We supply bomb disposal units of police and army with vehicles and equipment, and need a tracked bomb disposal robot that also freezes devices with liquid nitrogen.
Operators drive it by radio to a suspect object in a street, station or building, and work there through cameras.

1. Volume: 40 a year.
2. Mass: at most 397 kg, including the freezing equipment with its vessel empty.
3. Size: no more than 1,400 mm long over hull and tracks. It passes a 900 mm clear doorway fully equipped, and a 780 mm gap with the nitrogen vessel taken off.
4. Travel: 2.5 km/h on the level; slopes and stairs up to 40°; a straight pull of 3,000 N to drag a vehicle or casualty clear.
5. Handling, measured ahead of the tracks: 100 kg at 0.4 m, 30 kg at 1.25 m and 20 kg at 1.6 m. It also reaches 2.5 m above the floor.
6. Grip: objects up to 280 mm wide, held with at least 500 N.
7. Freezing: at least 25 litres of liquid nitrogen, delivered at 2 bar to a point that the operator aims with the arm.
8. Supply: 24 V, with three hours of mixed work on a charge. It is charged in place, indoors, to EN 62485-2.
9. Safety: a stop button on the machine, or a loss of the control signal, halts every motion and holds the load. The operator keeps the pictures.
10. Environment: rain, mud, road salt and washing down after use.
11. Maker: a special-vehicle builder with cutting, forming, welding, machining, printing and assembly of its own. Outside firms supply castings, forgings, mouldings, extrusions, gears, springs, circuit boards, heat treatment and coatings.

**Design reasoning**

**Width first, then weight**

The 780 mm gap fixes the plan. Two tracks 120 mm wide, 565 mm apart, make 685 mm, or 704 mm over the sprocket hubs, and leave a hull of 390 mm. Wheels would be simpler, but on stairs they drop between nosings about 330 mm apart. The track lies flat for 600 mm between its end road wheels, and runs only 9 mm off the floor under the rear sprocket, so it bridges them.

Between hull sides 12 mm thick there are 366 mm. Two batteries of 173 mm, a 6 mm divider and squeezed foam pads fill that exactly. Four 12 V, 85 Ah gel batteries give 24 V × 170 Ah = 4.1 kWh. If 80% of that is usable at such a rate, it gives 1.1 kW for three hours. They weigh 105 kg. A lithium pack would save perhaps 60 kg, but it would also take ballast from the bottom of a machine with a long arm. That is why the model has gel.

The hull is a folded 5052 tub of 6 mm, welded between the two sides. Its belly weighs about 8 kg; the same sheet in steel would weigh 24 kg. The thick sides take the axle pivots' threads, and M6 screws in their edges hold the decks.

Each sprocket has 57 teeth of 15.875 mm pitch, so its pitch radius is 144 mm. At 330°/s the track runs 0.83 m/s, or 3.0 km/h. The 3,000 N pull asks 3,000 × 0.144 / 2 = 216 N m a side. The 800 W gearmotors give 120 N m continuously and 290 N m at peak, so pulls and steep slopes are short work.

Each track is two roller chains with a steel shoe on every second link. A rubber belt with moulded-in cords would need a large mould for 80 belts a year. The shoes come to 6,800 a year, enough to pay for investment casting, and the bonded rubber bars for a press mould. The acetal road wheels roll on the shoes' flat ends, and horns guide their inner faces. The two middle wheels of each side have bell cranks and springs; the end wheels sit on fixed brackets.

**Putting the reach where it weighs least**

The shoulder axis lies 302 mm behind the tracks' front. A fixed forearm long enough for 1.6 m would be clumsy close in, so the forearm telescopes by 390 mm. Retracted, the jaws hold a load 1.42 m ahead of the tracks; extended, 1.81 m.

At full stretch 20 kg puts 20 × 9.81 × 2.11 = 414 N m on the shoulder, and I estimate 500 N m more for the arm itself. The shoulder must also swing through 229°, which rules out a linear actuator. A 350 W servo, a 161:1 cycloidal reducer and a chain from 11 to 13 teeth give 1,200 N m. The reducer's 1,100 N m becomes 1,300 N m at the shaft.

The elbow needs 20 × 9.81 × 1.32 = 259 N m plus the forearm's weight, against 500 N m rated. Its servo and reducer weigh 11 kg. At the elbow they would add 85 N m to the shoulder, so they sit in the turret's right cheek, and a duplex chain inside the upper arm carries the torque. At the clutch's 700 N m this chain pulls 700 / 0.0398 = 17.6 kN, against 58 kN breaking load. The shoulder chain pulls 1,400 / 0.053 = 26 kN of 80 kN. Those factors, near three, are modest; slip clutches guard them. But a broken one drops the arm, and the five on working load usual in lifting is missed. With 100 kg close in, up to 1,189 N m at the shoulder ask 5 × 22.4 = 112 kN of its chain; the elbow's 500 N m ask 5 × 12.6 = 63 kN. Stronger chains, with the sprockets, shafts and room that they need, are to be worked out, and add mass.

Each cheek shaft runs in two 32010 taper roller bearings in a greased barrel. The turret turns on a four-point slewing ring. A pinion of 18 teeth on a fixed gear of 60 turns the motor's 90 N m into 300 N m, enough to hold the stretched arm on a cross slope of roughly 17°.

With the slide out, only 89 mm remain between the rear pads and the front roller. The payload alone then loads the rear pads with 196 × 1,036 / 89 = 2.3 kN. The mouth carries still more, so a steel roller on needle bearings supports the tube there and keeps friction low. The Tr16 × 4 screw locks itself and pushes 1,500 N; lifting 30 kg, wrist and gripper straight up takes about 500 N.

**The last joint and the jaws**

The wrist sees 30 × 9.81 × 0.55 = 162 N m from the payload, and its strain wave gear is driven to 200 N m. The 38 N m left must carry the gripper, which I put at about 21 N m with its lifting hook. The gear is hollow, so the cable passes through the axis. Roll is endless through a slip ring, and its 45 N m hold 30 kg up to 150 mm off centre.

A spindle drives a bronze crosshead, whose two pins swing the finger cranks on levers of at least 30 mm. With 7,400 N of thrust that is at least 3,700 × 0.030 / 0.160 = 690 N at each jaw, and about 600 N after friction. Parallel links keep the jaws square up to 308 mm apart.

For 100 kg the jaws aren't enough: two pads at 600 N and a friction of 0.5 hold only 600 N of the 981 N. So a hook folded from 8 mm steel is screwed through the gripper's lower plate into its frame, and takes a sling while the gripper hangs. The load bends it with at most 981 × 32 / 427 = 74 MPa, about a sixth of the steel's strength.

**Cold, current and stopping**

A 28 l bottle in a vacuum jacket lies across the rear deck. A coil below it boils a little liquid to hold 2 bar, with relief at 2.5 bar and a burst disc at 4 bar. The hose is clipped to vessel, turret, arm and elbow, and ends at a lance on the forearm.

Power splits into two rails. Stop button and computer heartbeat hold in two contactors in series; if either opens, every drive is dead. A single one may weld shut, and the stop would fail. The safety board reads an auxiliary contact on each, and doesn't close them again if one has stuck. The computer must end its heartbeat when the control signal is lost; that isn't in the model yet. Brakes hold tracks, slew, shoulder, elbow and wrist; slide, grip and camera drives lock themselves. Cameras and radio stay on the other rail. Turret cables pass a slip ring, the arm's two cables hang in a conduit loop, and an energy chain follows the slide. For charging, a fan blows 15 m³/h through the hull, where the standard asks about 0.8.

**Making and opening forty a year**

Most pieces are laser-cut, folded, milled or turned, since at 40 a year few other shapes repay a tool. Upper arm and forearm are milled channels with screwed covers, so their drives can be reached. Shafts and slew gears are 42CrMo4. Holes for solid dowels in turret, upper arm and forearm are reamed through both pieces together, and such pairs stay a set.

The hull is welded and coated first, then takes axles, drives and tracks. Batteries and decks follow, then the slewing ring and left cheek, the arm, the right cheek, and last camera and vessel. With the lance's hose taken off its union and clips, four screws free the vessel. The batteries then come out through the rear deck, once its seam bar is out and the turret is slewed astern.

**Against the brief**

- Mass: missed. I estimate 453 kg against 397 kg, 14% over. A lithium pack must replace the gel: 453 − 60 = 393 kg. Balance must then be worked out again, and the buyer asked which charging rules apply, as EN 62485-2 covers only lead and nickel.
- Length: met, 1,254 mm. Doorway: met, about 805 mm with vessel and hose, which overhang the right track by some 110 mm. Gap: met, 704 mm over the sprocket hubs.
- Speed: met, 3.0 km/h.
- 40° slope and stairs: at 453 kg it takes 206 N m a track, within peak torque. Grip and balance are to be tested. Continuous torque is enough for about 22°, rolling resistance aside.
- 3,000 N pull: within peak torque, but it needs a friction of about 0.7, or 0.8 at 393 kg; to be tested.
- 20 kg and 30 kg: the shoulder has the torque with the arm level. Of its 1,200 N m, 20 kg at full stretch take 914 N m, and 30 kg with the slide in at most about 1,010 N m. The elbow has it only if forearm and gripper load it with less than 241 N m at full stretch, and less than 500 − 30 × 9.81 × 0.933 = 225 N m with the slide in; the wrist, only if the gripper's own load stays under 38 N m. These loads are to be added up before release. Sag and balance are to be tested. Height: met, 2.87 m.
- 100 kg at 0.4 m: on the hook, with the gripper hanging, the arm's drives should have the torque for it. The shoulder sees 981 × 0.702 = 689 N m from the load and less than 500 N m from the arm, so at most 1,189 N m against 1,200 N m. As that leaves 1% on an estimate, the moment of the drawn-in arm must be worked out too. Sag and balance are to be tested, and the chains still lack their factor of five.
- Opening: met, 308 mm. Grip: about 600 N by estimate, to be tested.
- Nitrogen: 28 l, met. Delivery at 2 bar: missed as drawn, since the regulator holds 2 bar in the vessel, and hose and height take some of it before the lance. A higher setting, with a relief valve to suit, must be worked out and then tested.
- 24 V: met. Three hours: met only if the mean draw stays under 1.1 kW; to be tested.
- Charging air: met for gel; for lithium it is open until the buyer names the rules. The standard's spark distance for gel, 28.8 × ∛8 × ∛85 = 253 mm, is missed: the isolator and the stop button's contacts sit within 200 mm of the batteries, and would have to move or be sealed. Stopping, rain, mud, salt and washing: to be tested.

Three weak spots remain. Within 45° of astern, loads at reach are halved, because the tracks would lift at the last road wheel. The 60 kg that lithium saves lie 0.2 m ahead of that wheel and a load at full stretch 1.9 m behind it, so the limit there falls by another 60 × 0.2 / 1.9 = 6 kg. With the hose on, the turret works only within 135° of ahead. The computer must hold the arm to both limits; how it senses load and hose is to be worked out. In reverse at peak torque the idler sees about 4 kN and pushes its springs back some 12 mm further. With 4 mm of preload that is 16 of their 38 mm, more than the 30% or so that such die springs take; longer springs or a stop must be worked out, and then need a trial.

The model that follows lacks the lithium pack, the stronger chains, the sensing of load and hose, the heartbeat's end on a lost signal, the higher nitrogen pressure with its relief valve, and the longer idler springs or their stop. All of them hold up its release. Their mass must be added up, as only 4 kg are left for additions, and those rest on two estimates; whatever goes over must be saved on other pieces.

design.py (build123d, millimetres) builds the pieces and their assembly, and ends with product, the parts list, where each made piece names the folder of its shop programs. Its other words: bodies: what moves as one, the first standing still; joins: how the copies of a body hold; joints: a tree, each at 0 in the pose drawn; stops: copies that meet at the end of a range; loops: pins that close a linkage; couples: gears, screws, belts and cables; springs: their two ends; cables: drawn only; order: each copy with the way it comes from, and how far; show: about six seconds of the product at work; yearly: how many are made in a year; spec: the ratings, loads, sizes and flows of such a product; drives: what moves each axis; tools: tool points with their payload; tolerances: datums, sizes and fits that matter, by piece. Part 1 of 7:

FILE: design.py
"""Tracked bomb disposal robot with a six-axis telescopic arm and a freezing system."""

import functools
import math
from collections import defaultdict
from contextlib import contextmanager
from itertools import groupby
from typing import NamedTuple

from build123d import *


ARM_RISE, FOREARM_RISE, WRIST_RISE, CAMERA_RISE = 30.5, 4, -17, -32
SLEW_RANGE, SHOULDER_RANGE, ELBOW_RANGE, PITCH_RANGE, STROKE = 205, (-144, 85), 110, (-95, 120), 390
ELBOW_ZERO = -55  # from straight: the elbow folds until the wrist nears the upper arm, and opens until the forearm lies level over the floor

# ---- Hull
HULL_HALF, HULL_SIDE, SKIN, SKIN_BEND = 195, 12, 6, 9
REAR, NOSE, BELLY, DECK = -515, 530, 110, 390
CHIN, BROW, SKIRT = ((430, BELLY), (NOSE - SKIN, 175)), ((460, DECK), (NOSE, 315)), 265
INSIDE_HALF, DECK_SEAM = HULL_HALF - HULL_SIDE, 5
BATTERY, BATTERY_POLES = (306, 173, 209), (120, 50)  # BCI group 27 at its largest, 225 over the poles
BATTERY_X, BATTERY_Y, BATTERY_PAD, END_PAD = (-155.5, 157.5), 89.5, 10, 5  # the foam pads are squeezed to 7 and 3.5
DIVIDER_X, DIVIDER_TOP = 1, 216
CROSS_WALL, CROSS_WALL_X, BAR_WIDTH, BAR_PLATE = 10, (-322, 314), 40, 8
TRAY_X, TRAY_HALF, TRAY_FOOT, TRAY_LIP = 452, 165, 150, 402
SEAM_BAR, SEAM_ROW, GASKET, GASKET_SQUEEZED = (32, 8), 8, 3, 2.5
AIR_HOLE, FAN_AT, OUTLET_AT, DRAIN_X, LIMBER = 60, (135, 215), (-225, -20), (-360, 370), (20, 8)
BATTERY_TOP = BELLY + SKIN + BATTERY[2]
AMPLIFIER, ARM_AMPLIFIER = ((140, 140, 45), (-48, -16, 16, 48)), ((90, 80, 30), range(-34, 35, 17))  # case and sockets
COMPUTER, RADIO = ((180, 120, 45), range(-72, 73, 18)), ((120, 60, 30), (-32, 32))
PANEL_Y, PANEL_Z, TOW_Z, TOW_PLATE, RIB_HIGH = 140, (285, 345), (200, 253), 10, 20
STOP_HOLE, ISOLATOR_HOLE, ISOLATOR_STUDS = 22.3, 52, (13, 58)  # the stop button's is to IEC 60947-5-1
RECESS_X, RECESS_Z, RECESS_BACK = (348, 458), (334, 364), 3
FUSE_WAYS, FUSE_FEEDS = range(-40, 41, 16), (-30, 0, 30)

# ---- Running gear. Roller chains to ISO 606: pitch, roller, pin, inner width, plate height, plates' thickness
TRACK_CHAIN = (15.875, 10.16, 5.08, 9.65, 14.7, 3.2)  # 10B
CHEEK_CHAIN = (25.4, 15.88, 8.9, 17.02, 24, 7.25)  # 16B heavy
ARM_CHAIN, ARM_STRANDS, ARM_TOOTH = (19.05, 12.07, 5.72, 11.68, 16.1, 3.9), 19.46, 10.5  # 12B duplex
TRACK_Y, TRACK_WIDTH, STRAND_Y = 282.5, 120, 23
SHOE_LENGTH, SHOE_PLATE, SHOE_SEAT, LUG, LUG_TOP, HORN, HORN_TOP = 30, 2.5, 7.4, 3.5, 5.5, 5, 17
TREAD, TREAD_FOOT, TREAD_TIP = 20, 26, 11
WHEEL_D, ROLLER_D, WHEEL_RIM = 174, 98, 21
WHEEL_Z, WHEEL_X = 109.9, (400, 200, 0, -200)
IDLER, ROLLER, SPROCKET = (533, 243), (-31, 285), (-437, 183)
SPROCKET_TEETH, RING_PLATE, DRUM_BORE, DRIVE_PILOT = 57, 8, 152, 90
AXLE_FACE, AXLE_D, AXLE_SEAT, AXLE_END, AXLE_WASHER = 215, 20, 24, 322, (30, 4)
AXLE_RECESS, TONGUE_PLAY = 1, 0.8  # room for the 0.6 by which plate of 15 strays
WHEEL_CAP, ROLLER_CAP, CAP_DEPTH, CAP_CORD, TOLERANCE_RING = 86, 38, 6, 2, 1
WHEEL_FACES = (TRACK_Y - TRACK_WIDTH / 2, TRACK_Y + TRACK_WIDTH / 2)
BEARING_SPAN = (WHEEL_FACES[0] + 2, AXLE_END)
CRANK_PLATE, CRANK_PIVOT, CRANK_LEVER, CRANK_TRAVEL, CRANK_HALF = 15, (94, 55), (-51, 91), 12, 16
CRANK_HUB = (29, 45)
SPRING_ANCHOR, SPRING_D, SPRING_WIRE, PEG_D, PEG_NECK, PEG_AT, HOOK_PIN, HOOK_SLOT = (-168, 30), 24, 4, 14, 11, 46, 8, (6, 15)
TENSIONER_X, TENSIONER_HALF, TENSIONER_LID, TONGUE_HALF, ROD_Z, CARRIER_HEAD, DIE_SPRING = (326, 456), 52, 5, 26, 40, (-10, 20), 34

# ---- Turret
TURRET_X, BASE_FRONT, BASE_TOP = 180, 385, 410
RING_D, RING_RACE, RING_BORE, TURRET_FLOOR, FLOOR_TOP = 270, 204, 90, 442, 457
SLEW_MODULE, SLEW_TEETH, PINION_TEETH, PINION_ANGLE, GEAR_Z = 2.5, 60, 18, 66, (460, 484)
SLEW_MOUNT = (524, 536)
SLEW_HEXAGON, SLIP_RING_Z, ROTOR_FLATS = 17, (396, 540, 552), 48
BLOCK_X, BLOCK_HIGH, BLOCK_WIDE = (128, 188), 14, 20
TURRET_FRONT, FRONT_WALL, TURRET_KNEE, TURRET_CROWN, HOOD, HOOD_BEND = 290, 10, 665, 52, 2.5, 23
SHOULDER, DRUM_R, DRUM_BAND = (340, 705), 74, (30, 1.5)
CHEEK, CASE, CASE_FLOOR, CASE_WALL, CASE_FOOT, CASE_CHIN, CHIN_SLOPE, SIDE_COVER = (42, 57), (156, 208), 168, 8, 436, 590, 28, 4
CHEEK_WAY, CHEEK_WAY_D, CASE_WAY = (168, 608), 44, (70, 680)
SIDE_GUARD = [(215, 655, 4), (215, 625, 4), (296, 625, 4), (296, 520, 4), (385, 520, 4), (385, 655, 4), (278, 655, 4), (278, 765, 4), (268, 765, 4), (268, 655, 4)]
REDUCER, REDUCER_D, BELL, SERVO_D = (99, 565), 180, (84, 108), 90
DRIVER_TEETH, CHEEK_TEETH, ARM_TEETH, CHEEK_TEETH_AT, ARM_TEETH_AT = 11, 13, 13, (180, 195), (-21, 9)
JOURNAL, HEXAGON, BARREL_PILOT, TAPER_AT = 50, 41, 92, (54, 140)
BARREL_SPAN, SEAL_LAND, SEAL_WIDE, TAB_WASHER, TAB_WIDE, TAB_ROOT = (44, 169), 58, 8, 1.25, 6, 17.5  # the washer is an MB8, DIN 5406
CHEEK_SHOE_AT, CHEEK_SHOE_LIFT, TENSION_BLOCK = 102, 11.5, (92, 30, 20)
LAMP_Z, LAMP_SPACING, SMALL_SPACING = 561, 54, 38

# ---- Upper arm
UPPER_ARM, ARM_R, ARM_HALF, ARM_COVER, ARM_WALL, ARM_BOSS = 790, 60, 35, 6, 11, 17
SHOE_AT, ARM_GLAND, ARM_RAIL, ARM_CABLE_SLOT, COVER_SEAM = 225, (140, 17), (90, 700), (26, 56), 88
RAIL_HALF, STRIP_Y, STRIP_HIGH, STRIPS, BAND_Y, BAND_TOP, BAND_SCREW_ANGLE, SADDLE_X = 10, (-29, -17), 8, 3, (-25, 31), 30, 45, (300, 620)
SHOE_LIFT, SHOE_CROWN, SHOE_HIGH, SHOE_WIDE, SHOE_SOCKET, SHOE_STUD, SHOE_SPOTS = 18, 300, 16, 38, 4, 8, [(-36, 0), (0, 0), (36, 0)]
TURNBUCKLE_AT, TURNBUCKLE_LINKS, TURNBUCKLE, END_BLOCK = 470, 9, (80, 19, 12), 18  # the sleeve's length, flats and thread

# ---- Forearm and slide
FOREARM_Y, FOREARM_COVER, FOREARM_WALL, RAIL_Y = (45, 139), 6, 8, 71
FOREARM_REAR, FOREARM_MOUTH, FOREARM_BOTTOM, FOREARM_TOP, HOUSING_TOP, HOUSING_BROW = -260, 304, -65, 55, 140, (30, 95)
TUBE, TUBE_WALL, TUBE_Y, TUBE_Z, PAD, PAD_X, SIDE_PAD_Z = 60, 5, 105, -22, 4, 287, -37
PAD_D, PAD_RETREAT = 28, 0.6  # the two pads on set screws can go back so far for a tube that is over size
CARRIER_X, BULKHEAD_X, RETAINER, LEAD_Z, LEAD = (-207, -177), (-224, -212), 3, 28, 4
SLIDE_ROLLER, MOUTH_CHIN, WIPER, WIPER_FRAME = 24, (236, 257, -86), 3, 2.5
SHELF_NOTCHES, ELBOW_BOSS, FOREARM_VENT = (-36, -2), (62, 5), (-170, 25)
CHAIN_RUNS, CHAIN_ANCHOR, HOME_SWITCH = (-14, 39.5), (18, 14, 15.5), (20, 8, 18)  # the energy chain's two runs
SLIDE_MODULE, SLIDE_TEETH = 2, 30
SLIDE_MOTOR_Z = LEAD_Z + SLIDE_MODULE * SLIDE_TEETH
BOARD, BOARD_HOLES, BOARD_X, BOARD_Z, STANDOFF = (76, 64), (68, 56), (-168, -90, -12), 93.5, 6
AXIS_PLUGS = ((31.5, -4.5), (16, -26), (19.5, 27.5), (33, 13))  # power, motor, encoder, control
SAFETY_PLUGS = ((-48, 6), (-27, -28), (-14, 29), (14, 29), (4, -17), (2, -28))  # supply, computer, stop button, coil, turret, rear bay
SAFETY_BOARD, SAFETY_HOLES, SAFETY_AT = (110, 70), (102, 62), (85, 275)
LANCE_AT, LANCE_DROP, LANCE_D, LANCE_CLAMPS, CLAMP_R, CLAMP_PLATE = (-60, 190, 92), 8.5, 25, (70, 340), 22, 12

# ---- Wrist and gripper
WRIST_X, HEAD_R, HEAD_Y, HEAD_FLOOR, WAVE_Y = 383, 55, (72, 135), 82, (15, 42)
WAVE_D, WAVE_FLANGE, WAVE_BODY, WAVE_PILOT, WAVE_OUTPUT, GENERATOR_D, GENERATOR_Y = 138, 12, 113, (90, 4), 82, 80, (50, 58, 63, 71)  # a housed strain wave unit of size 32
GUARD_TUBE, ROLL_HEXAGON, SLIP_RING_SPAN, LEAD_WAY, ROLL_THREAD, NOSE_SLEEVE, ACCESS_HOLE = 10, 14, (-9, 29), (36.5, 5.5, 10), 41, 14, 17
LEAD_SPOT_FACE, LEAD_SLANT, ROLL_TAIL_D = (8, 4.2), 45, 25  # across and deep
ROLL_Y, WRIST_HALF, WRIST_HIGH, WRIST_SPAN, WRIST_BORE, WRIST_WEB, TAIL_END = -31, 46, 52, (-40, 85), 66, (-38, -30), -158
NOSE_END, ROLL_FLANGE, ROLL_BEARINGS = 100, (102, 112), (49, 85)
FRAME_FRONT, FRAME_HALF, FRAME_RELIEF, GRIP_PLATE = (203, 215), 21, 9, 5
CRANK_AT, LINK_OFFSET, LINK_LENGTH, LINK_HALF, FINGER_SWING, FORK_ANGLE = (270, 44), (-14, 26), 160, 7.5, (-10, 52), -111
SLOT_PIN_Y, FORK_R, CROSSHEAD_PIN, CROSSHEAD_NOSE, JAW_LENGTH, JAW_HALF, SPINDLE_PITCH = 14, 37, 36, 8, 172, 16, 1.75
GRIP_EYE, GRIP_EYE_WAY = (170, 120), 122

# ---- Overview camera
POST_AT, POST_BASE, POST_TOP, WORM_CASE, TILT_Z = (-115, 92), 15, 139.5, 38, 236
SCOPE_D, SCOPE_SPAN, SCOPE_AT, FLOOD_D, FLOOD_AT = 90, (-105, 130), (-14, 96), 56, (66, 132)

# ---- Freezing system
VESSEL_AT, VESSEL_D, VESSEL_WALL, VESSEL_SPAN, KNUCKLE_R, CROWN_R, HEAD_SKIRT, PORT_D = (-342, 592), 330, 1.5, (-190, 260), 50, 300, 10, 60
GUARD_R, GUARD_Z, GUARD_ROD, GUARD_TILT, FOOT_Y, FOOT_X = 110, 378, 8, 22, (-155, 135), (105, 135, 192)
HANDLE_ROD, HANDLE_HALF, HANDLE_TOP, HANDLE_BEND, HANDLE_LEAN, HANDLE_INSET = 10, 60, 205, 20, 38, 35
COIL_TUBE, COIL_BEND, COIL_DROP, COIL_REAR, COIL_SPAN, COIL_RISE, COIL_STAY, TAP_Z = (8, 6), 24, 186, -65, (-150, 200), 60, (150, 3), (120, -100)
HOSE_D, LAGGED_HOSE_D, HEAD_CABLE_D, CLIP_WALL, CLIP_WIDE, HOSE_POSTS = 10, 16, 7, 2, 15, (70, 120)
LUG_Z, LUG_PLATE, LUG_HALF, FOOT_CLIP_Z, TURRET_POST_X, ARM_POST_X = -181, 6, 20, 36, 250, 340

# ---- Fasteners, ISO metric coarse. Headed screws are A2-70 to M6 and class 10.9 from M8; screws, nuts and sensing heads go in with medium threadlocker.
PITCH = {3: 0.5, 4: 0.7, 5: 0.8, 6: 1, 8: 1.25, 10: 1.5, 12: 1.75, 16: 2}
CLEARANCE = {3: 3.4, 4: 4.5, 5: 5.5, 6: 6.6, 8: 9, 10: 11}
CAP_HEAD = {3: 5.5, 4: 7, 5: 8.5, 6: 10, 8: 13, 10: 16}
BUTTON_HEAD = {3: (5.7, 1.65), 4: (7.6, 2.2), 5: (9.5, 2.75), 6: (10.5, 3.3)}
KEY_FLATS = {3: 2, 4: 2.5, 5: 3, 6: 4, 8: 5, 10: 6, 12: 8}
RELIEF = (2.3, 2.5)  # DIN 76 undercut of a 1.5 pitch: off the diameter, and wide
FINE, SENSOR_PITCH = 1.5, 1  # pitch of glands, panel parts and locknuts, and of the M12 sensing heads
PRESS = 0.04  # interference of pressed pieces
K5, M5, K7, N7 = 0.008, 0.015, -0.01, -0.024  # ISO 286: ground journals and housings of rolling bearings

X, Y, Z = Vector(1, 0, 0), Vector(0, 1, 0), Vector(0, 0, 1)
CUT = Mode.SUBTRACT
SIDE_VIEW = Plane(origin=(0, 0, 0), x_dir=X, z_dir=-Y)  # sketches in x and z


# ======================================================================== Sketches and features


def frame(at=(0, 0, 0), z=Z, x=None):
    """A place whose z axis points along z."""
    z = Vector(z)
    return Plane(origin=at, z_dir=z, x_dir=x or (Y if abs(z.X) > 0.99 else X - z * z.dot(X) / z.dot(z))).location


def polar(radius, angle, centre=(0, 0)):
    return centre[0] + radius * math.cos(math.radians(angle)), centre[1] + radius * math.sin(math.radians(angle))


def circle_of(diameter, count, start=0, centre=(0, 0)):
    return [polar(diameter / 2, start + 360 * k / count, centre) for k in range(count)]


def grid_of(width, height, centre=(0, 0)):
    return [(centre[0] + a * width / 2, centre[1] + b * height / 2) for a in (-1, 1) for b in (-1, 1)]


def outline(corners):
    """A face through corners (x, y), or (x, y, radius) where they are rounded."""
    points, bends = [Vector(c[0], c[1]) for c in corners], []
    for k, corner in enumerate(corners):
        here = points[k]
        back, ahead = (points[k - 1] - here).normalized(), (points[(k + 1) % len(points)] - here).normalized()
        radius, half = corner[2] if len(corner) > 2 else 0, math.radians(back.get_angle(ahead)) / 2
        middle = here + (back + ahead).normalized() * (radius / math.sin(half) - radius) if radius else None
        bends.append((here + back * radius / math.tan(half), middle, here + ahead * radius / math.tan(half)))
    edges = []
    for (start, middle, end), after in zip(bends, bends[1:] + bends[:1]):
        if middle is not None:
            edges.append(Edge.make_three_point_arc(start, middle, end))
        if (after[0] - end).length > 1e-5:
            edges.append(Edge.make_line(end, after[0]))
    return Face(Wire(edges))


def rectangle(x0, x1, y0, y1, radius=0):
    return outline([(x0, y0, radius), (x1, y0, radius), (x1, y1, radius), (x0, y1, radius)])


def disc(diameter, centre=(0, 0)):
    return Face(Wire(Edge.make_circle(diameter / 2, Plane(origin=(*centre, 0)))))


def hexagon(flats):
    return outline(circle_of(flats / math.cos(math.pi / 6), 6))


def round_hull(circles):
    """The face that a band stretched anticlockwise round circles (x, y, radius) encloses."""
    ways = [tangent_way(a, b) for a, b in zip(circles, circles[1:] + circles[:1])]
    edges = []
    for k, (x, y, radius) in enumerate(circles):
        enter, sweep, after = ways[k - 1], (ways[k] - ways[k - 1]) % 360, circles[(k + 1) % len(circles)]
        edges.append(Edge.make_three_point_arc(*(polar(radius, enter + sweep * t, (x, y)) for t in (0, 0.5, 1))))
        edges.append(Edge.make_line(polar(radius, ways[k], (x, y)), polar(after[2], ways[k], after[:2])))
    return Face(Wire(edges))


def tangent_way(a, b):
    """The angle at which an anticlockwise band leaves circle a and meets circle b."""
    dx, dy = b[0] - a[0], b[1] - a[1]
    return math.degrees(math.atan2(dy, dx) - math.acos((a[2] - b[2]) / math.hypot(dx, dy)))


def blended(faces, radius):
    """Faces joined into one, with the inside corners rounded for a cutter."""
    whole = faces[0].fuse(*faces[1:]).face()
    hollow = [v for v in whole.vertices() if sum(whole.is_inside(polar(0.2, a, (v.X, v.Y))) for a in range(5, 360, 15)) > 13]
    return whole.fillet_2d(radius, hollow)


def shifted(corners, distance, closed=True):
    """Corners moved to the left of their run by a distance; their radii follow."""
    points, out = [Vector(c[0], c[1]) for c in corners], []
    for k, corner in enumerate(corners):
        before = (points[k] - points[k - 1]).normalized()
        after = (points[(k + 1) % len(points)] - points[k]).normalized()
        if not closed:
            before, after = after if k == 0 else before, before if k == len(points) - 1 else after
        moved = points[k] + Z.cross(before + after) * distance / (1 + before.dot(after))
        radius = corner[2] - math.copysign(distance, before.cross(after).Z * distance) if len(corner) > 2 and corner[2] else 0
        out.append((moved.X, moved.Y, max(radius, 0)))
    return out


def folded(line, thickness):
    """The section of a bent sheet that lies to the left of a line."""
    return outline([*line, *shifted(line, thickness, closed=False)[::-1]])


def slab(face, z0, z1, on=Plane.XY, mode=Mode.ADD):
    """Extrudes a sketch, or several, from z0 to z1."""
    extrude([on.offset(z0) * f for f in (face if isinstance(face, list) else [face])], amount=z1 - z0, dir=on.z_dir, mode=mode)


def across(face, y0, y1, mode=Mode.ADD):
    """Extrudes a sketch in x and z from y0 to y1."""
    slab(face, -max(y0, y1), -min(y0, y1), SIDE_VIEW, mode)


def steps(start, *sizes):
    """A stepped profile (diameter, z): each size holds from the last z up to its own."""
    ends = [start, *(z for _, z in sizes)]
    return [(d, z) for (d, _), pair in zip(sizes, zip(ends, ends[1:])) for z in pair]


def turned(outside, inside=None, lead=0.5, at=Location(), mode=Mode.ADD):
    """Revolves a profile of diameters about z, with a lead-in chamfer on each square outer edge."""
    inside = inside or [(0, outside[0][1]), (0, outside[-1][1])]
    points, corners = [Vector(p[0] / 2, p[1]) for p in outside + inside[::-1]], []
    for k, (here, given) in enumerate(zip(points, outside + inside[::-1])):
        back, ahead = points[k - 1] - here, points[(k + 1) % len(points)] - here
        if lead and here.X and len(given) == 2 and abs(back.dot(ahead)) < 1e-6 and ahead.cross(back).Z > 0 and min(back.length, ahead.length) > 2.5 * lead:
            corners += [tuple(here + way.normalized() * lead)[:2] for way in (back, ahead)]
        else:
            corners.append((here.X, here.Y, *given[2:]))
    revolve(at * (Plane.XZ * outline(corners)), Axis.Z.located(at), mode=mode)


def drill(points, way, diameter, depth):
    """Holes that enter at points, against the direction way."""
    with Locations(*(frame(p, way) for p in points)):
        Cylinder(diameter / 2, depth, align=(Align.CENTER, Align.CENTER, Align.MAX), mode=CUT)


def seat(point, way, diameter, depth, lead=0.5):
    """A bore for a bearing, bush or spigot, with its lead-in."""
    turned([(diameter, -depth), (diameter, -lead), (diameter + 2 * lead, 0)], lead=0, at=frame(point, way), mode=CUT)


def tapped(points, way, size, depth, blind=True):
    """Threaded holes; a blind one is drilled two pitches further."""
    drill(points, way, size, depth)
    if blind:
        drill(points, way, round(size - PITCH[size] + 0.01, 1), depth + 2 * PITCH[size])


def flat(diameter, depth, z0, z1):
    """A driving flat on the +x side of a shaft."""
    slab(rectangle(diameter / 2 - depth, diameter, -diameter, diameter), z0, z1, mode=CUT)


def d_bore(diameter, depth, z0, z1):
    """A bore that fits a shaft with a flat."""
    slab((disc(diameter) - rectangle(diameter / 2 - depth, diameter, -diameter, diameter)).face(), z0, z1, mode=CUT)


def hexagon_flats(diameter, flats, z0, z1):
    """A driving hexagon on a shaft; the play comes off its flats."""
    slab(Face(disc(diameter + 1).outer_wire(), [hexagon(flats - 0.05).outer_wire()]), z0, z1, mode=CUT)


def key_socket(flats, pilot, top):
    """A socket for a hexagon key, broached in a drilled hole."""
    drill([(0, 0, top)], Z, pilot, flats + 2)
    slab(hexagon(flats + 0.05), top - flats, top, mode=CUT)


def thread(size, start, end, male=True, pitch=None):
    return {"male": male, "d": size, "pitch": pitch or PITCH[size], "from": list(Vector(start)), "to": list(Vector(end))}


class Screws(NamedTuple):
    """A pattern of like screws: where their heads bear, the way that the heads point, and the thickness clamped."""

    kind: str
    size: int
    length: int
    points: list
    way: Vector
    grip: float
    through: float = 0  # thickness of the tapped piece, if its holes go right through

    @property
    def tap_end(self):
        """The tap goes a pitch and a half past the tip."""
        return self.length + math.ceil(3 * PITCH[self.size]) / 2

    def below(self, depth):
        return [Vector(p) - self.way * depth for p in self.points]

    def seen_from(self, place):
        back = place.inverse()
        return self._replace(points=[(back * Pos(p)).position for p in self.points], way=(back * Pos(self.way)).position - back.position)

    def clear(self, sunk=0):
        """Clearance holes, countersunk or counterbored as the head needs."""
        drill(self.points, self.way, CLEARANCE[self.size], self.grip)
        if sunk:
            drill(self.below(-sunk), self.way, CAP_HEAD[self.size] + 1, sunk)
        if self.kind == SUNK:
            with Locations(*(frame(p, self.way) for p in self.points)):
                Cone(0, 1.12 * self.size, 1.12 * self.size, align=(Align.CENTER, Align.CENTER, Align.MAX), mode=CUT)

    def tap(self):
        tapped(self.below(self.grip), self.way, self.size, self.through or self.tap_end - self.grip, not self.through)

    def threads(self):
        end = self.grip + self.through if self.through else self.tap_end
        return [thread(self.size, a, b, male=False) for a, b in zip(self.below(self.grip), self.below(end))]


CAP, BUTTON, SUNK, SET, LOW = "ISO4762", "ISO7380", "ISO10642", "ISO4026", "DIN7984"


def level(points, z):
    return [(x, y, z) for x, y in points]


def upright(points, y):
    return [(x, y, z) for x, z in points]


def facing(points, x):
    return [(x, y, z) for y, z in points]


def pitch_radius(chain, teeth):
    return chain[0] / 2 / math.sin(math.pi / teeth)


def sprocket_teeth(chain, teeth):
    """A sprocket's outline, with a roller seat on +x."""
    pitch, seat_r, radius, step = chain[0], chain[1] / 2 + 0.15, pitch_radius(chain, teeth), 360 / teeth
    edges = []
    for k in range(teeth):
        before, here, after = (Vector(*polar(radius, step * (k + j))) for j in (-1, 0, 1))
        rise = [after + (here - after).normalized().rotate(Axis.Z, a) * (pitch - seat_r) for a in (0, 14, 28)]
        fall = [here + (after - here).normalized().rotate(Axis.Z, -a) * (pitch - seat_r) for a in (28, 14, 0)]
        edges += [Edge.make_three_point_arc(here + (before - here).normalized() * seat_r, polar(radius - seat_r, step * k), rise[0]),
                  Edge.make_three_point_arc(*rise), Edge.make_line(rise[2], fall[0]), Edge.make_three_point_arc(*fall)]
    return Face(Wire(edges))


def gear_teeth(module, teeth, backlash=0.15):
    """An involute spur gear's outline, 20 degrees, with a tooth on +x."""
    radius, involute = module * teeth / 2, lambda a: math.degrees(math.tan(a) - a)
    base, root, tip = radius * math.cos(math.radians(20)), radius - 1.25 * module, radius + module
    half = lambda r: 90 / teeth - math.degrees(backlash / 2 / radius) + involute(math.radians(20)) - involute(math.acos(min(base / r, 1)))
    foot = root + 0.35 * module
    flank = [(root, half(foot) + math.degrees((0.35 - teeth / 450) * module / root)), *((r, half(r)) for r in (foot + (tip - foot) * k / 5 for k in range(6)))]
    edges = []
    for angle in (360 * k / teeth for k in range(teeth)):
        up, down = [polar(r, angle - a) for r, a in flank], [polar(r, angle + a) for r, a in flank[::-1]]
        edges += [Edge.make_line(*up[:2]), Edge.make_spline([Vector(*p) for p in up[1:]]), Edge.make_three_point_arc(up[-1], polar(tip, angle), down[0]),
                  Edge.make_spline([Vector(*p) for p in down[:-1]]), Edge.make_line(*down[-2:]), Edge.make_line(down[-1], polar(root, angle + 360 / teeth - flank[0][1]))]
    return Face(Wire(edges))


def chain_pins(circles, pitch, start):
    """The pins of a chain laid anticlockwise round pitch circles, from the one at an angle on the first circle; a negative radius presses on it from outside."""
    ways, runs = [tangent_way(a, b) for a, b in zip(circles, circles[1:] + circles[:1])], []
    for k, (x, y, radius) in enumerate(circles):
        sweep, after = (ways[k] - ways[k - 1]) % math.copysign(360, radius), circles[(k + 1) % len(circles)]
        a, b = Vector(*polar(radius, ways[k], (x, y))), Vector(*polar(after[2], ways[k], after[:2]))
        runs.append((radius * math.radians(sweep), lambda t, c=(x, y), r=radius, w=ways[k - 1], s=sweep: Vector(*polar(r, w + s * t, c))))
        runs.append(((b - a).length, lambda t, a=a, b=b: a + (b - a) * t))
    total = sum(length for length, _ in runs)

    def point(run):
        run %= total
        for length, along in runs:
            if run <= length + 1e-9:
                return along(run / length)
            run -= length

    def onward(run, step):
        here, reach = point(run), step
        for _ in range(4):
            reach *= pitch / (point(run + reach) - here).length
        return run + reach

    marks = [circles[0][2] * math.radians((start - ways[-1]) % 360)]
    while marks[0] > -pitch:
        marks.insert(0, onward(marks[0], -pitch))
    while marks[-1] < marks[0] + total - 1.5 * pitch:
        marks.append(onward(marks[-1], pitch))
    return [(point(m).X, point(m).Y) for m in marks]


def phase(pins, centre, way):
    """The angle of the pin that lies furthest round a sprocket in the direction way."""
    x, y = max(pins, key=lambda p: p[0] * way[0] + p[1] * way[1])
    return math.degrees(math.atan2(y - centre[1], x - centre[0]))


def roller_chain(chain, pins, strands, extension=(), way=Z):
    """A closed chain in the xy plane: side plates and rollers of each strand, on common pins that may be extended to one side."""
    _, roller, pin, inner, height, plates = chain
    reach = max(strands) + inner / 2 + plates + 1.5
    band = Face(outline(shifted(pins, -height / 2)).outer_wire(), [outline(shifted(pins, height / 2)).outer_wire()])
    sizes = [size for z in strands for size in ((pin, z - inner / 2), (roller, z + inner / 2))]
    with BuildPart() as one:
        turned(steps(-reach, *sizes, *(extension or [(pin, reach)])), lead=0, at=frame(z=way))
    with BuildPart() as part:
        slab([Pos(0, 0, z + side * (inner + plates) / 2) * band for z in strands for side in (-1, 1)], -plates / 2, plates / 2)
        with Locations(*pins):
            add(one.part)
    return part.part


def ring(bore, outside, z0, z1, lead=0.3):
    with BuildPart() as part:
        turned(steps(z0, (outside, z1)), steps(z0, (bore, z1)), lead)
    return part.part


def bearing_ring(bore, outside, width, outer):
    """One ring of a rolling bearing; the rolling elements go with the outer ring."""
    split = bore + 0.32 * (outside - bore)
    return ring(split + 0.1, outside, 0, width) if outer else ring(bore, split, 0, width)


def flanged_bush(bore, outside, flange, length, lip):
    with BuildPart() as part:
        turned(steps(-length, (outside + PRESS, 0), (flange, lip)), steps(-length, (bore + 0.06, lip)), 0.3)
    return part.part


def locknut(size, outside, width):
    """A slotted bearing locknut, DIN 981."""
    with BuildPart() as part:
        turned(steps(0, (outside, width)), steps(0, (size, width)))
        slab([Rot(0, 0, a) * rectangle(outside / 2 - 2.5, outside, -3, 3) for a in range(0, 360, 90)], 0, width, mode=CUT)
    return part.part


@functools.cache
def make_screw(kind, size, length):
    """The origin is where the head bears; the shank points to -z."""
    tip = [(size - min(0.24 * size, 1.2), -length), (size, -length + min(0.12 * size, 0.6))]
    if kind == CAP:
        head, top = [(size, 0), (CAP_HEAD[size], 0), (CAP_HEAD[size], 0.9 * size), (CAP_HEAD[size] - 0.2 * size, size)], size
    elif kind == LOW:
        head, top = [(size, 0), (CAP_HEAD[size], 0), (CAP_HEAD[size], 0.5 * size), (CAP_HEAD[size] - 0.2 * size, 0.6 * size)], 0.6 * size
    elif kind == BUTTON:
        across_head, top = BUTTON_HEAD[size]
        head = [(size, 0), (across_head, 0), (across_head, 0.15 * top), (0.9 * across_head, 0.4 * top), (0.42 * across_head, top)]
    elif kind == SUNK:
        head, top = [(size, -0.62 * size), (2.24 * size, 0)], 0
    else:
        head, top = [(size, 0)], 0
    with BuildPart() as part:
        turned(tip + head, lead=0)
        slab(hexagon({CAP: KEY_FLATS[size] * 1.22, SET: size / 2}.get(kind, KEY_FLATS[size])), top - 0.45 * size, top, mode=CUT)
    return part.part


def nut(size, flats, height):
    with BuildPart() as part:
        slab(hexagon(flats), 0, height)
        turned([(flats, 0), (1.16 * flats, 0.06 * flats), (1.16 * flats, height - 0.06 * flats), (flats, height)], steps(0, (size, height)), 0, mode=Mode.INTERSECT)
    return part.part


def dowel(diameter, length):
    with BuildPart() as part:
        turned(steps(0, (diameter, length)), lead=diameter / 10)
    return part.part


def circlip(groove, outside, thickness):
    with BuildPart() as part:
        slab(disc(outside), 0, thickness)
        drill([(0, 0, thickness)], Z, groove, thickness)
        slab(rectangle(0, outside, -1.5, 1.5), 0, thickness, mode=CUT)
    return part.part


def pipe(corners, diameter, radius, mode=Mode.ADD):
    """A round bar along a line through corners, bent to a radius at each."""
    with BuildLine(mode=Mode.PRIVATE) as line:
        FilletPolyline(*corners, radius=radius)
    sweep(frame(corners[0], Vector(corners[1]) - Vector(corners[0])) * disc(diameter), line.wire(), mode=mode)


def clip_eye(diameter):
    """The middle of what a P-clip holds, seen from the foot of its screw."""
    return Vector(diameter / 2 + CLIP_WALL + 6, 0, diameter / 2 + CLIP_WALL)


def clip_screw(size, length, through=0):
    return Screws(BUTTON, size, length, [(0, 0, CLIP_WALL)], Z, CLIP_WALL, through)


def p_clip(diameter, size):
    """A lined clip to DIN 3016; what it holds runs along y."""
    x, _, z = clip_eye(diameter)
    with BuildPart() as part:
        across([rectangle(-size - 1, x, 0, CLIP_WALL), disc(2 * z, (x, z))], -CLIP_WIDE / 2, CLIP_WIDE / 2)
        drill([(x, CLIP_WIDE / 2, z)], Y, diameter, CLIP_WIDE)
        clip_screw(size, 0).clear()
    return part.part


def hose_post(length):
    with BuildPart() as part:
        slab(hexagon(10), 0, length)
        turned(steps(-POST_STUD.length, (POST_STUD.size, 0)), lead=0)
        moved(POST_CLIP_SCREW, Pos(0, 0, length)).tap()
    return part.part


POST_STUD, POST_CLIP_SCREW = Screws(SET, 6, 10, [(0, 0, 0)], Z, 0), clip_screw(6, 12)


def cased_unit(size, plugs, screws):
    """An electronic unit in a finned case, on its back at z = 0, with plug sockets on top."""
    length, width, height = size
    with BuildPart() as part:
        slab(rectangle(-length / 2, length / 2, -width / 2, width / 2, 4), 0, height)
        slab([rectangle(x - 2, x + 2, -width / 2, -width / 8) for x in range(-int(length / 2) + 12, int(length / 2) - 8, 10)], height - 5, height, mode=CUT)
        slab([rectangle(x - 7, x + 7, width / 4 - 6, width / 4 + 6, 2) for x in plugs], height, height + 6)
        screws.tap()
    return part.part


def back_screws(spacing, wall, kind=SUNK, size=5, length=20):
    """Four screws that come through a wall into the back of a unit."""
    return Screws(kind, size, length, level(grid_of(*spacing), -wall), -Z, wall)


def moved(screws, place):
    return screws.seen_from(place.inverse())


# ======================================================================== Hull

BELLY_LINE = [(REAR, DECK - SKIN), (REAR, BELLY, SKIN_BEND + SKIN), *((*p, SKIN_BEND + SKIN) for p in CHIN), (NOSE - SKIN, SKIRT + 12)]
LID_LINE = [(NOSE, SKIRT), *((*p, SKIN_BEND + SKIN) for p in BROW[::-1]), (BASE_FRONT + 0.5, DECK)]
TRAY_LINE = [(TRAY_X, TRAY_FOOT), (TRAY_X, DECK - SKIN, SKIN_BEND + SKIN), (TRAY_LIP, DECK - SKIN)]
SIDE_MIDDLE = HULL_HALF - HULL_SIDE / 2


def on_side(side, x, z, turn=0):
    """The frame of an axle: z points outward from the middle of the robot; turn is about -y on both sides."""
    return frame((x, 0, z), Y * side, X) * Rot(0, 0, -side * turn)


def both_sides(xs, z):
    return [(x, side * SIDE_MIDDLE, z) for x in xs for side in (-1, 1)]


DECK_SCREWS = Screws(BUTTON, 6, 20, both_sides(range(-490, 0, 115), DECK), Z, SKIN)
BASE_SCREWS = Screws(CAP, 6, 35, both_sides(range(25, 380, 85), BASE_TOP - 6), Z, BASE_TOP - 6 - DECK + SKIN)
SKIRT_SCREWS = Screws(BUTTON, 6, 20, both_sides([NOSE], SKIRT + 23), X, SKIN)
HATCH_SCREWS = Screws(BUTTON, 6, 20, both_sides((400, 432), DECK), Z, SKIN)
TRAY_SCREWS = Screws(BUTTON, 6, 12, [(TRAY_LIP + 10, y, DECK) for y in (-120, 120)], Z, SKIN, SKIN)
SEAM_PLACES = [Pos(DECK_SEAM, 0, 0), Pos(BASE_FRONT, 0, 0) * Rot(0, 0, 180)]  # x points under the turret base
SEAM_BAR_TOP, SEAM_Y = DECK - SKIN - GASKET_SQUEEZED, range(-160, 161, 80)
SEAM_BASE_SCREWS = Screws(CAP, 5, 30, [(SEAM_ROW, y, BASE_TOP - 5) for y in SEAM_Y], Z, BASE_TOP - 5 - SEAM_BAR_TOP, SEAM_BAR[1])
SEAM_LID_SCREWS = Screws(BUTTON, 5, 16, [(-SEAM_ROW, y, DECK) for y in SEAM_Y], Z, DECK - SEAM_BAR_TOP, SEAM_BAR[1])
BAR_SCREWS = Screws(CAP, 6, 20, [(CROSS_WALL_X[0] + CROSS_WALL / 2, side * BATTERY_Y, BATTERY_TOP + BAR_PLATE) for side in (-1, 1)], Z, BAR_PLATE)
TOW_PLACES = [frame((REAR, 0, TOW_Z[0]), -X), frame((NOSE - SKIN + TOW_PLATE, 0, TOW_Z[1]), X)]
TOW_SCREWS = Screws(CAP, 8, 30, level([(-20, 0), (20, 0)], -SKIN - TOW_PLATE), -Z, SKIN + TOW_PLATE)
BRACKET_SCREWS = Screws(SUNK, 8, 30, level([(-28, 32), (28, 32), (0, 58)], AXLE_FACE), Z, AXLE_FACE - HULL_HALF, HULL_SIDE)
BRACKETS = [(WHEEL_X[0], WHEEL_Z), (WHEEL_X[3], WHEEL_Z), ROLLER]
TENSIONER_SCREWS = Screws(BUTTON, 6, 35, level([(x, z) for x in range(336, 413, 19) for z in (-36, 36)], AXLE_FACE + TENSIONER_LID), Z, AXLE_FACE + TENSIONER_LID - HULL_HALF, HULL_SIDE)
AXLE_BACK, ROD_Y = AXLE_FACE - CRANK_PLATE, AXLE_FACE - CRANK_PLATE / 2
AXLE_SCREW = Screws(SUNK, 6, 16, [(0, 0, AXLE_BACK - AXLE_WASHER[1])], -Z, AXLE_WASHER[1] + AXLE_RECESS)
DRIVE_SCREWS = Screws(CAP, 8, 40, level(circle_of(114, 6), HULL_HALF + 12), Z, 12 + HULL_SIDE)
SPRUNG_Z = WHEEL_D / 2 + SHOE_PLATE + TREAD  # the sprung wheels press on the straight run of the track
PIVOTS = [(x + CRANK_PIVOT[0], SPRUNG_Z + CRANK_PIVOT[1]) for x in WHEEL_X[1:3]]
CRANK_WAY = math.degrees(math.atan2(-CRANK_PIVOT[1], -CRANK_PIVOT[0]))
PEG_OFFSET = math.degrees(math.asin((CRANK_HALF + PEG_D / 2) / PEG_AT))
PEGS = [SPRING_ANCHOR, polar(PEG_AT, CRANK_WAY + PEG_OFFSET), polar(PEG_AT, CRANK_WAY - PEG_OFFSET - CRANK_TRAVEL)]
PEG_SPOTS = [(x + dx, z + dz) for x, z in PIVOTS for dx, dz in PEGS]

# Units inside the hull
AMPLIFIER_PLACES = [frame((CROSS_WALL_X[0], side * 85, 235), -X, -Y) for side in (-1, 1)]
COMPUTER_PLACE, RADIO_PLACE, SAFETY_PLACE = (frame((TRAY_X - SKIN, *spot), -X, -Y) for spot in ((-70, 250), (90, 185), SAFETY_AT))
FUSE_BLOCK_PLACE = frame((REAR + SKIN, -72, PANEL_Z[1]), X)
FUSE_BLOCK_SCREWS = Screws(BUTTON, 5, 12, level([(0, -18), (0, 18)], -SKIN), -Z, SKIN)
CONTACTOR_PLACE, FUSE_PLACE = (frame((REAR + SKIN, y, PANEL_Z[0]), X) for y in (-55, 55))
BACKUP_PLACE = frame((REAR + SKIN, 48, 342), X, Z)  # the second contactor stands on end, so that its screws clear the rear camera's housing
AMPLIFIER_SCREWS = back_screws((120, 120), CROSS_WALL)
COMPUTER_SCREWS, RADIO_SCREWS = (back_screws(spacing, SKIN, length=16) for spacing in ((160, 100), (100, 40)))
SWITCHGEAR_SCREWS = Screws(BUTTON, 5, 12, level([(-32, 0), (32, 0)], -SKIN), -Z, SKIN)
REAR_EYE_PLACE = frame((REAR, 0, PANEL_Z[1]), -X, -Y)
REAR_EYE_SCREWS = Screws(BUTTON, 5, 16, level([(-19, 14), (19, -14)], -SKIN), -Z, SKIN)
PANEL_SPOTS = [(REAR, side * PANEL_Y, PANEL_Z[0]) for side in (-1, 1)]
STOP_PLACE, ISOLATOR_PLACE = (frame((REAR, side * PANEL_Y, PANEL_Z[1]), -X) for side in (-1, 1))
ISOLATOR_SCREWS = Screws(BUTTON, 5, 12, level(grid_of(54, 54), 6), Z, 6, SKIN)
FAN_PLACE, OUTLET_PLACE = frame((REAR, *FAN_AT), -X, -Y), Pos(*OUTLET_AT, DECK)
FAN_SCREWS = Screws(BUTTON, 4, 10, level(grid_of(60, 86), 4), Z, 4, SKIN)
OUTLET_SCREWS = Screws(BUTTON, 4, 16, level(circle_of(76, 3), -SKIN), -Z, SKIN)
DRAIN_SPOTS = [(x, 0, BELLY) for x in DRAIN_X]


def make_hull_side():
    """Drawn on the right; the left one is the same plate."""
    brow = shifted(LID_LINE, SKIN, closed=False)
    right = [on_side(-1, *spot) for spot in BRACKETS]
    with BuildPart() as part:
        across(outline([*BELLY_LINE[:-1], *brow[1:3]]), -HULL_HALF, -INSIDE_HALF)
        drill(upright([SPROCKET], -HULL_HALF), -Y, DRIVE_PILOT + 0.3, HULL_SIDE)
        drill(moved(DRIVE_SCREWS, on_side(-1, *SPROCKET)).below(12), -Y, CLEARANCE[8], HULL_SIDE)
        across(rectangle(*RECESS_X, *RECESS_Z, 4), -HULL_HALF, -INSIDE_HALF, CUT)
        drill(upright(PIVOTS, -HULL_HALF), -Y, 20, HULL_SIDE)  # M20 x 1.5
        tapped(upright(PEG_SPOTS, -HULL_HALF), -Y, 10, HULL_SIDE, blind=False)
        for screws in (*(moved(BRACKET_SCREWS, place) for place in right), moved(TENSIONER_SCREWS, on_side(-1, 0, IDLER[1]))):
            screws.tap()
        for screws in (DECK_SCREWS, BASE_SCREWS, HATCH_SCREWS, SKIRT_SCREWS):
            screws._replace(points=screws.points[::2]).tap()
    return part.part


def make_recess_back():
    """Closes the recess in a hull side from within."""
    with BuildPart() as part:
        across(rectangle(RECESS_X[0] - 6, RECESS_X[1] + 6, RECESS_Z[0] - 6, RECESS_Z[1] + 6, 6), -RECESS_BACK / 2, RECESS_BACK / 2)
    return part.part


def make_nose_rib():
    """It stiffens the nose and carries the front tow eye."""
    with BuildPart() as part:
        slab(rectangle(-HULL_HALF, HULL_HALF, -RIB_HIGH / 2, RIB_HIGH / 2, 3), -TOW_PLATE, 0)
        TOW_SCREWS.clear()
    return part.part


def make_belly():
    with BuildPart() as part:
        across(folded(BELLY_LINE, SKIN), -INSIDE_HALF, INSIDE_HALF)
        drill(PANEL_SPOTS, -X, 20, SKIN)  # M20 x 1.5
        drill(DRAIN_SPOTS, -Z, 20, SKIN)  # M20 x 1.5
        for place, diameter in ((REAR_EYE_PLACE, 12), (STOP_PLACE, STOP_HOLE), (ISOLATOR_PLACE, ISOLATOR_HOLE), (FAN_PLACE, AIR_HOLE)):
            drill([place.position], -X, diameter, SKIN)
        moved(ISOLATOR_SCREWS, ISOLATOR_PLACE).tap()
        moved(FAN_SCREWS, FAN_PLACE).tap()
        for screws, place in (*((TOW_SCREWS, place) for place in TOW_PLACES), (REAR_EYE_SCREWS, REAR_EYE_PLACE), (SWITCHGEAR_SCREWS, CONTACTOR_PLACE), (SWITCHGEAR_SCREWS, FUSE_PLACE), (SWITCHGEAR_SCREWS, BACKUP_PLACE), (FUSE_BLOCK_SCREWS, FUSE_BLOCK_PLACE)):
            moved(screws, place).clear()
    return part.part


def cross_wall(x, top):
    """A notch in its foot lets water through to the drains."""
    foot, (wide, high) = BELLY + SKIN, LIMBER
    notch = [(-wide / 2, foot), (-wide / 2, foot + high, 4), (wide / 2, foot + high, 4), (wide / 2, foot)]
    slab(outline([(-INSIDE_HALF + 8, foot), *notch, (INSIDE_HALF - 8, foot), (INSIDE_HALF, foot + 8), (INSIDE_HALF, top), (-INSIDE_HALF, top), (-INSIDE_HALF, foot + 8)]), x, x + CROSS_WALL, Plane.YZ)


def make_rear_cross_wall():
    with BuildPart() as part:
        cross_wall(CROSS_WALL_X[0], BATTERY_TOP)
        BAR_SCREWS.tap()
        for place in AMPLIFIER_PLACES:
            moved(AMPLIFIER_SCREWS, place).clear()
    return part.part


def make_front_cross_wall():
    """The battery bars hook into its slots, so that all batteries come out through the rear deck."""
    x, catch, half = CROSS_WALL_X[1], BATTERY_TOP + BAR_PLATE, BAR_WIDTH / 2 + 0.5
    with BuildPart() as part:
        cross_wall(x, catch + 12)
        slab([rectangle(y - half, y + half, catch - 12, catch) for y in (-BATTERY_Y, BATTERY_Y)], x, x + CROSS_WALL, Plane.YZ, CUT)
    return part.part


def make_electronics_tray():
    """It hangs from the nose hatch, and lifts out with it."""
    with BuildPart() as part:
        across(folded(TRAY_LINE, SKIN), -TRAY_HALF, TRAY_HALF)
        tapped(facing(grid_of(*SAFETY_HOLES, SAFETY_AT), TRAY_X - SKIN), -X, 3, SKIN, blind=False)
        for screws, place in ((COMPUTER_SCREWS, COMPUTER_PLACE), (RADIO_SCREWS, RADIO_PLACE)):
            moved(screws, place).clear()
        TRAY_SCREWS.tap()
    return part.part

def divider(start, end, middle, slot_from, tower=0):
    """One plate of the cross between the batteries, with its halving slot; its corners clear the hull's welds, and the battery bars bear on its tower."""
    foot, slot = BELLY + SKIN, SKIN / 2 + 0.1
    top = [(tower, DIVIDER_TOP), (tower, BATTERY_TOP), (-tower, BATTERY_TOP), (-tower, DIVIDER_TOP)] if tower else []
    with BuildPart() as part:
        across(outline([(start, foot + 8), (start + 8, foot), (end - 8, foot), (end, foot + 8), (end, DIVIDER_TOP), *top, (start, DIVIDER_TOP)]), -SKIN / 2, SKIN / 2)
        across(rectangle(middle - slot, middle + slot, *sorted((slot_from, (foot + DIVIDER_TOP) / 2))), -SKIN / 2, SKIN / 2, CUT)
    return part.part


def make_long_divider():
    return divider(CROSS_WALL_X[0] + CROSS_WALL + 0.2, CROSS_WALL_X[1] - 0.2, DIVIDER_X, DIVIDER_TOP)


def make_cross_divider():
    return divider(0.2 - INSIDE_HALF, INSIDE_HALF - 0.2, 0, BELLY + SKIN, BATTERY_Y + 25)


def make_nose_hatch():
    with BuildPart() as part:
        across(folded(LID_LINE, SKIN), -HULL_HALF, HULL_HALF)
        for screws in (HATCH_SCREWS, SKIRT_SCREWS, TRAY_SCREWS, moved(SEAM_LID_SCREWS, SEAM_PLACES[1]), moved(TOW_SCREWS, TOW_PLACES[1])):
            screws.clear()
    return part.part


def make_turret_deck():
    with BuildPart() as part:
        slab(rectangle(DECK_SEAM, BASE_FRONT, -HULL_HALF, HULL_HALF), DECK - SKIN, DECK)
        drill([(TURRET_X, 0, DECK)], Z, RING_BORE, SKIN)
        BASE_SCREWS.clear()
        for place in SEAM_PLACES:
            moved(SEAM_BASE_SCREWS, place).clear()
    return part.part


def make_rear_deck():
    with BuildPart() as part:
        slab(rectangle(REAR, DECK_SEAM - 0.5, -HULL_HALF, HULL_HALF, 3), DECK - SKIN, DECK)
        DECK_SCREWS.clear()
        moved(SEAM_LID_SCREWS, SEAM_PLACES[0]).clear()
        drill([OUTLET_PLACE.position], Z, AIR_HOLE, SKIN)
        moved(OUTLET_SCREWS, OUTLET_PLACE).clear()
        for foot, toe in zip(FOOT_PLACES, TOE_PLACES):
            moved(FOOT_SCREWS, foot).tap()
            moved(CLEAT_SCREWS, toe).tap()
    return part.part


def seam_strip(half, z0, z1):
    slab(rectangle(-SEAM_BAR[0] / 2, SEAM_BAR[0] / 2, -half, half), z0, z1)


def make_seam_bar():
    """It laps a seam of the decks from below, and draws a gasket against both plates. The rear one comes out for the batteries, with the turret slewed astern."""
    with BuildPart() as part:
        seam_strip(INSIDE_HALF - 0.5, SEAM_BAR_TOP - SEAM_BAR[1], SEAM_BAR_TOP)
        SEAM_BASE_SCREWS.tap()
        SEAM_LID_SCREWS.tap()
    return part.part


def make_seam_gasket():
    """Squeezed by a sixth, it swells against the hull's sides."""
    with BuildPart() as part:
        seam_strip(INSIDE_HALF, SEAM_BAR_TOP, SEAM_BAR_TOP + GASKET)
        SEAM_BASE_SCREWS.clear()
        SEAM_LID_SCREWS.clear()
    return part.part


def make_tow_eye():
    with BuildPart() as part:
        slab(outline([(-30, 0), (30, 0), (30, 26, 8), (16, 50, 14), (-16, 50, 14), (-30, 26, 8)]), -7.5, 7.5, Plane.XZ)
        drill([(0, 7.5, 26)], Y, 18, 15)
        TOW_SCREWS.tap()
    return part.part


def make_tow_plate():
    """Spreads the pull of a tow eye along the inside of the wall."""
    with BuildPart() as part:
        slab(rectangle(-80, 80, -9, 9, 4), -SKIN - TOW_PLATE, -SKIN)
        TOW_SCREWS.clear()
    return part.part


def make_battery_bar():
    with BuildPart() as part:
        slab(rectangle(CROSS_WALL_X[0] - 6, CROSS_WALL_X[1] + CROSS_WALL + 6, -BAR_WIDTH / 2, BAR_WIDTH / 2, 5), 0, BAR_PLATE)
        drill([(CROSS_WALL_X[0] + CROSS_WALL / 2, 0, BAR_PLATE)], Z, CLEARANCE[6], BAR_PLATE)
    return part.part


def make_battery():
    """Its handle lies flush over a well in the lid."""
    length, width, height = BATTERY
    with BuildPart() as part:
        slab(rectangle(-length / 2, length / 2, -width / 2, width / 2, 6), 0, height)
        slab(rectangle(-60, 60, -40, 40, 8), height - 32, height, mode=CUT)
        slab(rectangle(-60, 60, -11, 11), height - 8, height)
        slab([disc(17, (side * BATTERY_POLES[0], BATTERY_POLES[1])) for side in (-1, 1)], height, height + 16)
    return part.part


def make_battery_pad():
    with BuildPart() as part:
        across(rectangle(CROSS_WALL_X[0] + 30, CROSS_WALL_X[1] - 20, BATTERY_TOP - 70, BATTERY_TOP - 30, 5), -BATTERY_PAD / 2, BATTERY_PAD / 2)
    return part.part


def make_battery_end_pad():
    with BuildPart() as part:
        across(rectangle(20 - INSIDE_HALF, INSIDE_HALF - 20, BATTERY_TOP - 85, BATTERY_TOP - 45, 5), -END_PAD / 2, END_PAD / 2)
    return part.part


def make_track_amplifier():
    return cased_unit(*AMPLIFIER, AMPLIFIER_SCREWS)


def make_computer():
    return cased_unit(*COMPUTER, COMPUTER_SCREWS)


def make_radio():
    return cased_unit(*RADIO, RADIO_SCREWS)


def make_contactor():
    with BuildPart() as part:
        slab(rectangle(-40, 40, -22, 22, 8), 0, 12)
        turned(steps(12, (44, 66)), lead=2)
        slab([disc(8, (x, 0)) for x in (-12, 12)], 66, 78)
        SWITCHGEAR_SCREWS.tap()
    return part.part


def make_main_fuse():
    with BuildPart() as part:
        slab(rectangle(-45, 45, -16, 16, 4), 0, 20)
        slab(rectangle(-14, 14, -10, 10, 2), 20, 30)
        slab([disc(8, (x, 0)) for x in (-25, 25)], 20, 34)
        SWITCHGEAR_SCREWS.tap()
    return part.part


def make_fuse_block():
    with BuildPart() as part:
        slab(rectangle(-48, 48, -30, 30, 4), 0, 24)
        slab([*(disc(6, (x, 14)) for x in FUSE_WAYS), *(disc(8, (x, -14)) for x in FUSE_FEEDS)], 24, 34)
        FUSE_BLOCK_SCREWS.tap()
    return part.part


def make_vent():
    """A membrane that lets the slide breathe and keeps water out, M20 x 1.5."""
    with BuildPart() as part:
        turned(steps(-SKIN, (20, 0), (24, 7)), steps(-SKIN, (12, 4), (0, 7)))
    return part.part


def make_filter_fan():
    """It draws air from below through its hood and blows it into the hull; its wheel and filter mat aren't drawn"""
    flange = FAN_SCREWS.grip
    with BuildPart() as part:
        slab(rectangle(-40, 40, -48, 48, 5), 0, flange)
        slab(outline([(-36, flange), (36, flange), (36, 38, 20), (-36, 38)]), -40, 40, Plane.YZ)
        slab(outline([(-36, flange), (34, flange), (34, 36, 18), (-36, 36)]), -38, 38, Plane.YZ, CUT)
        turned(steps(-2 * SKIN, (AIR_HOLE - 0.6, 0)))
        drill([(0, 0, flange)], Z, AIR_HOLE - 4, flange + 2 * SKIN)
        FAN_SCREWS.clear()
    return part.part


def make_air_outlet():
    """A mushroom over the batteries. Like the fan's hood it leaves more than the 23 cm2 that EN 62485-2 asks for charging them in place."""
    with BuildPart() as part:
        turned(steps(0, (AIR_HOLE + 4, 14)), steps(0, (AIR_HOLE, 14)))
        slab([disc(14, spot[:2]) for spot in OUTLET_SCREWS.points], 0, 30)
        turned([(96, 10), (96, 32, 6)], [(92, 10), (92, 30), (0, 30), (0, 32)])
        OUTLET_SCREWS.tap()
    return part.part


def make_drain_valve():
    """Flush with the belly's inside, it lets water out and none in, M20 x 1.5."""
    with BuildPart() as part:
        turned([*steps(-SKIN, (20, 0), (30, 1)), (22, 4)], steps(-SKIN, (12, -1), (0, 4)))
        slab(hexagon(8), 0, 4, mode=CUT)
    return part.part


def make_stop_button():
    with BuildPart() as part:
        turned([*steps(-SKIN - 10, (22, 0), (30, 8), (18, 18)), (40, 18), (40, 26), (26, 32)])
    return part.part


def make_contact_block():
    """Its collar holds the stop button from behind the wall."""
    with BuildPart() as part:
        turned(steps(-SKIN - 12, (29, -SKIN)), steps(-SKIN - 12, (22, -SKIN)))
        slab(rectangle(-15, 15, -20, 20, 2), -SKIN - 42, -SKIN - 12)
    return part.part


def make_isolator():
    spread, depth = ISOLATOR_STUDS
    with BuildPart() as part:
        slab(rectangle(-34, 34, -34, 34, 7), 0, ISOLATOR_SCREWS.grip)
        turned(steps(18 - depth, (ISOLATOR_HOLE - 0.6, 0), (46, 16)))
        slab(rectangle(-24, 24, -5, 5, 4), 16, 30)
        slab([disc(10, (side * spread, 0)) for side in (-1, 1)], -depth, 18 - depth)
        ISOLATOR_SCREWS.clear()
    return part.part


def make_socket():
    """A sealed round connector with its cap on, M20 x 1.5."""
    with BuildPart() as part:
        turned(steps(-14, (20, 0), (27, 4), (21, 10), (25, 22)))
    return part.part


def make_standoff():
    with BuildPart() as part:
        slab(hexagon(5.5), 0, STANDOFF)
        slab(disc(3), -4, 0)
        drill([(0, 0, STANDOFF)], Z, 3, 5)
    return part.part
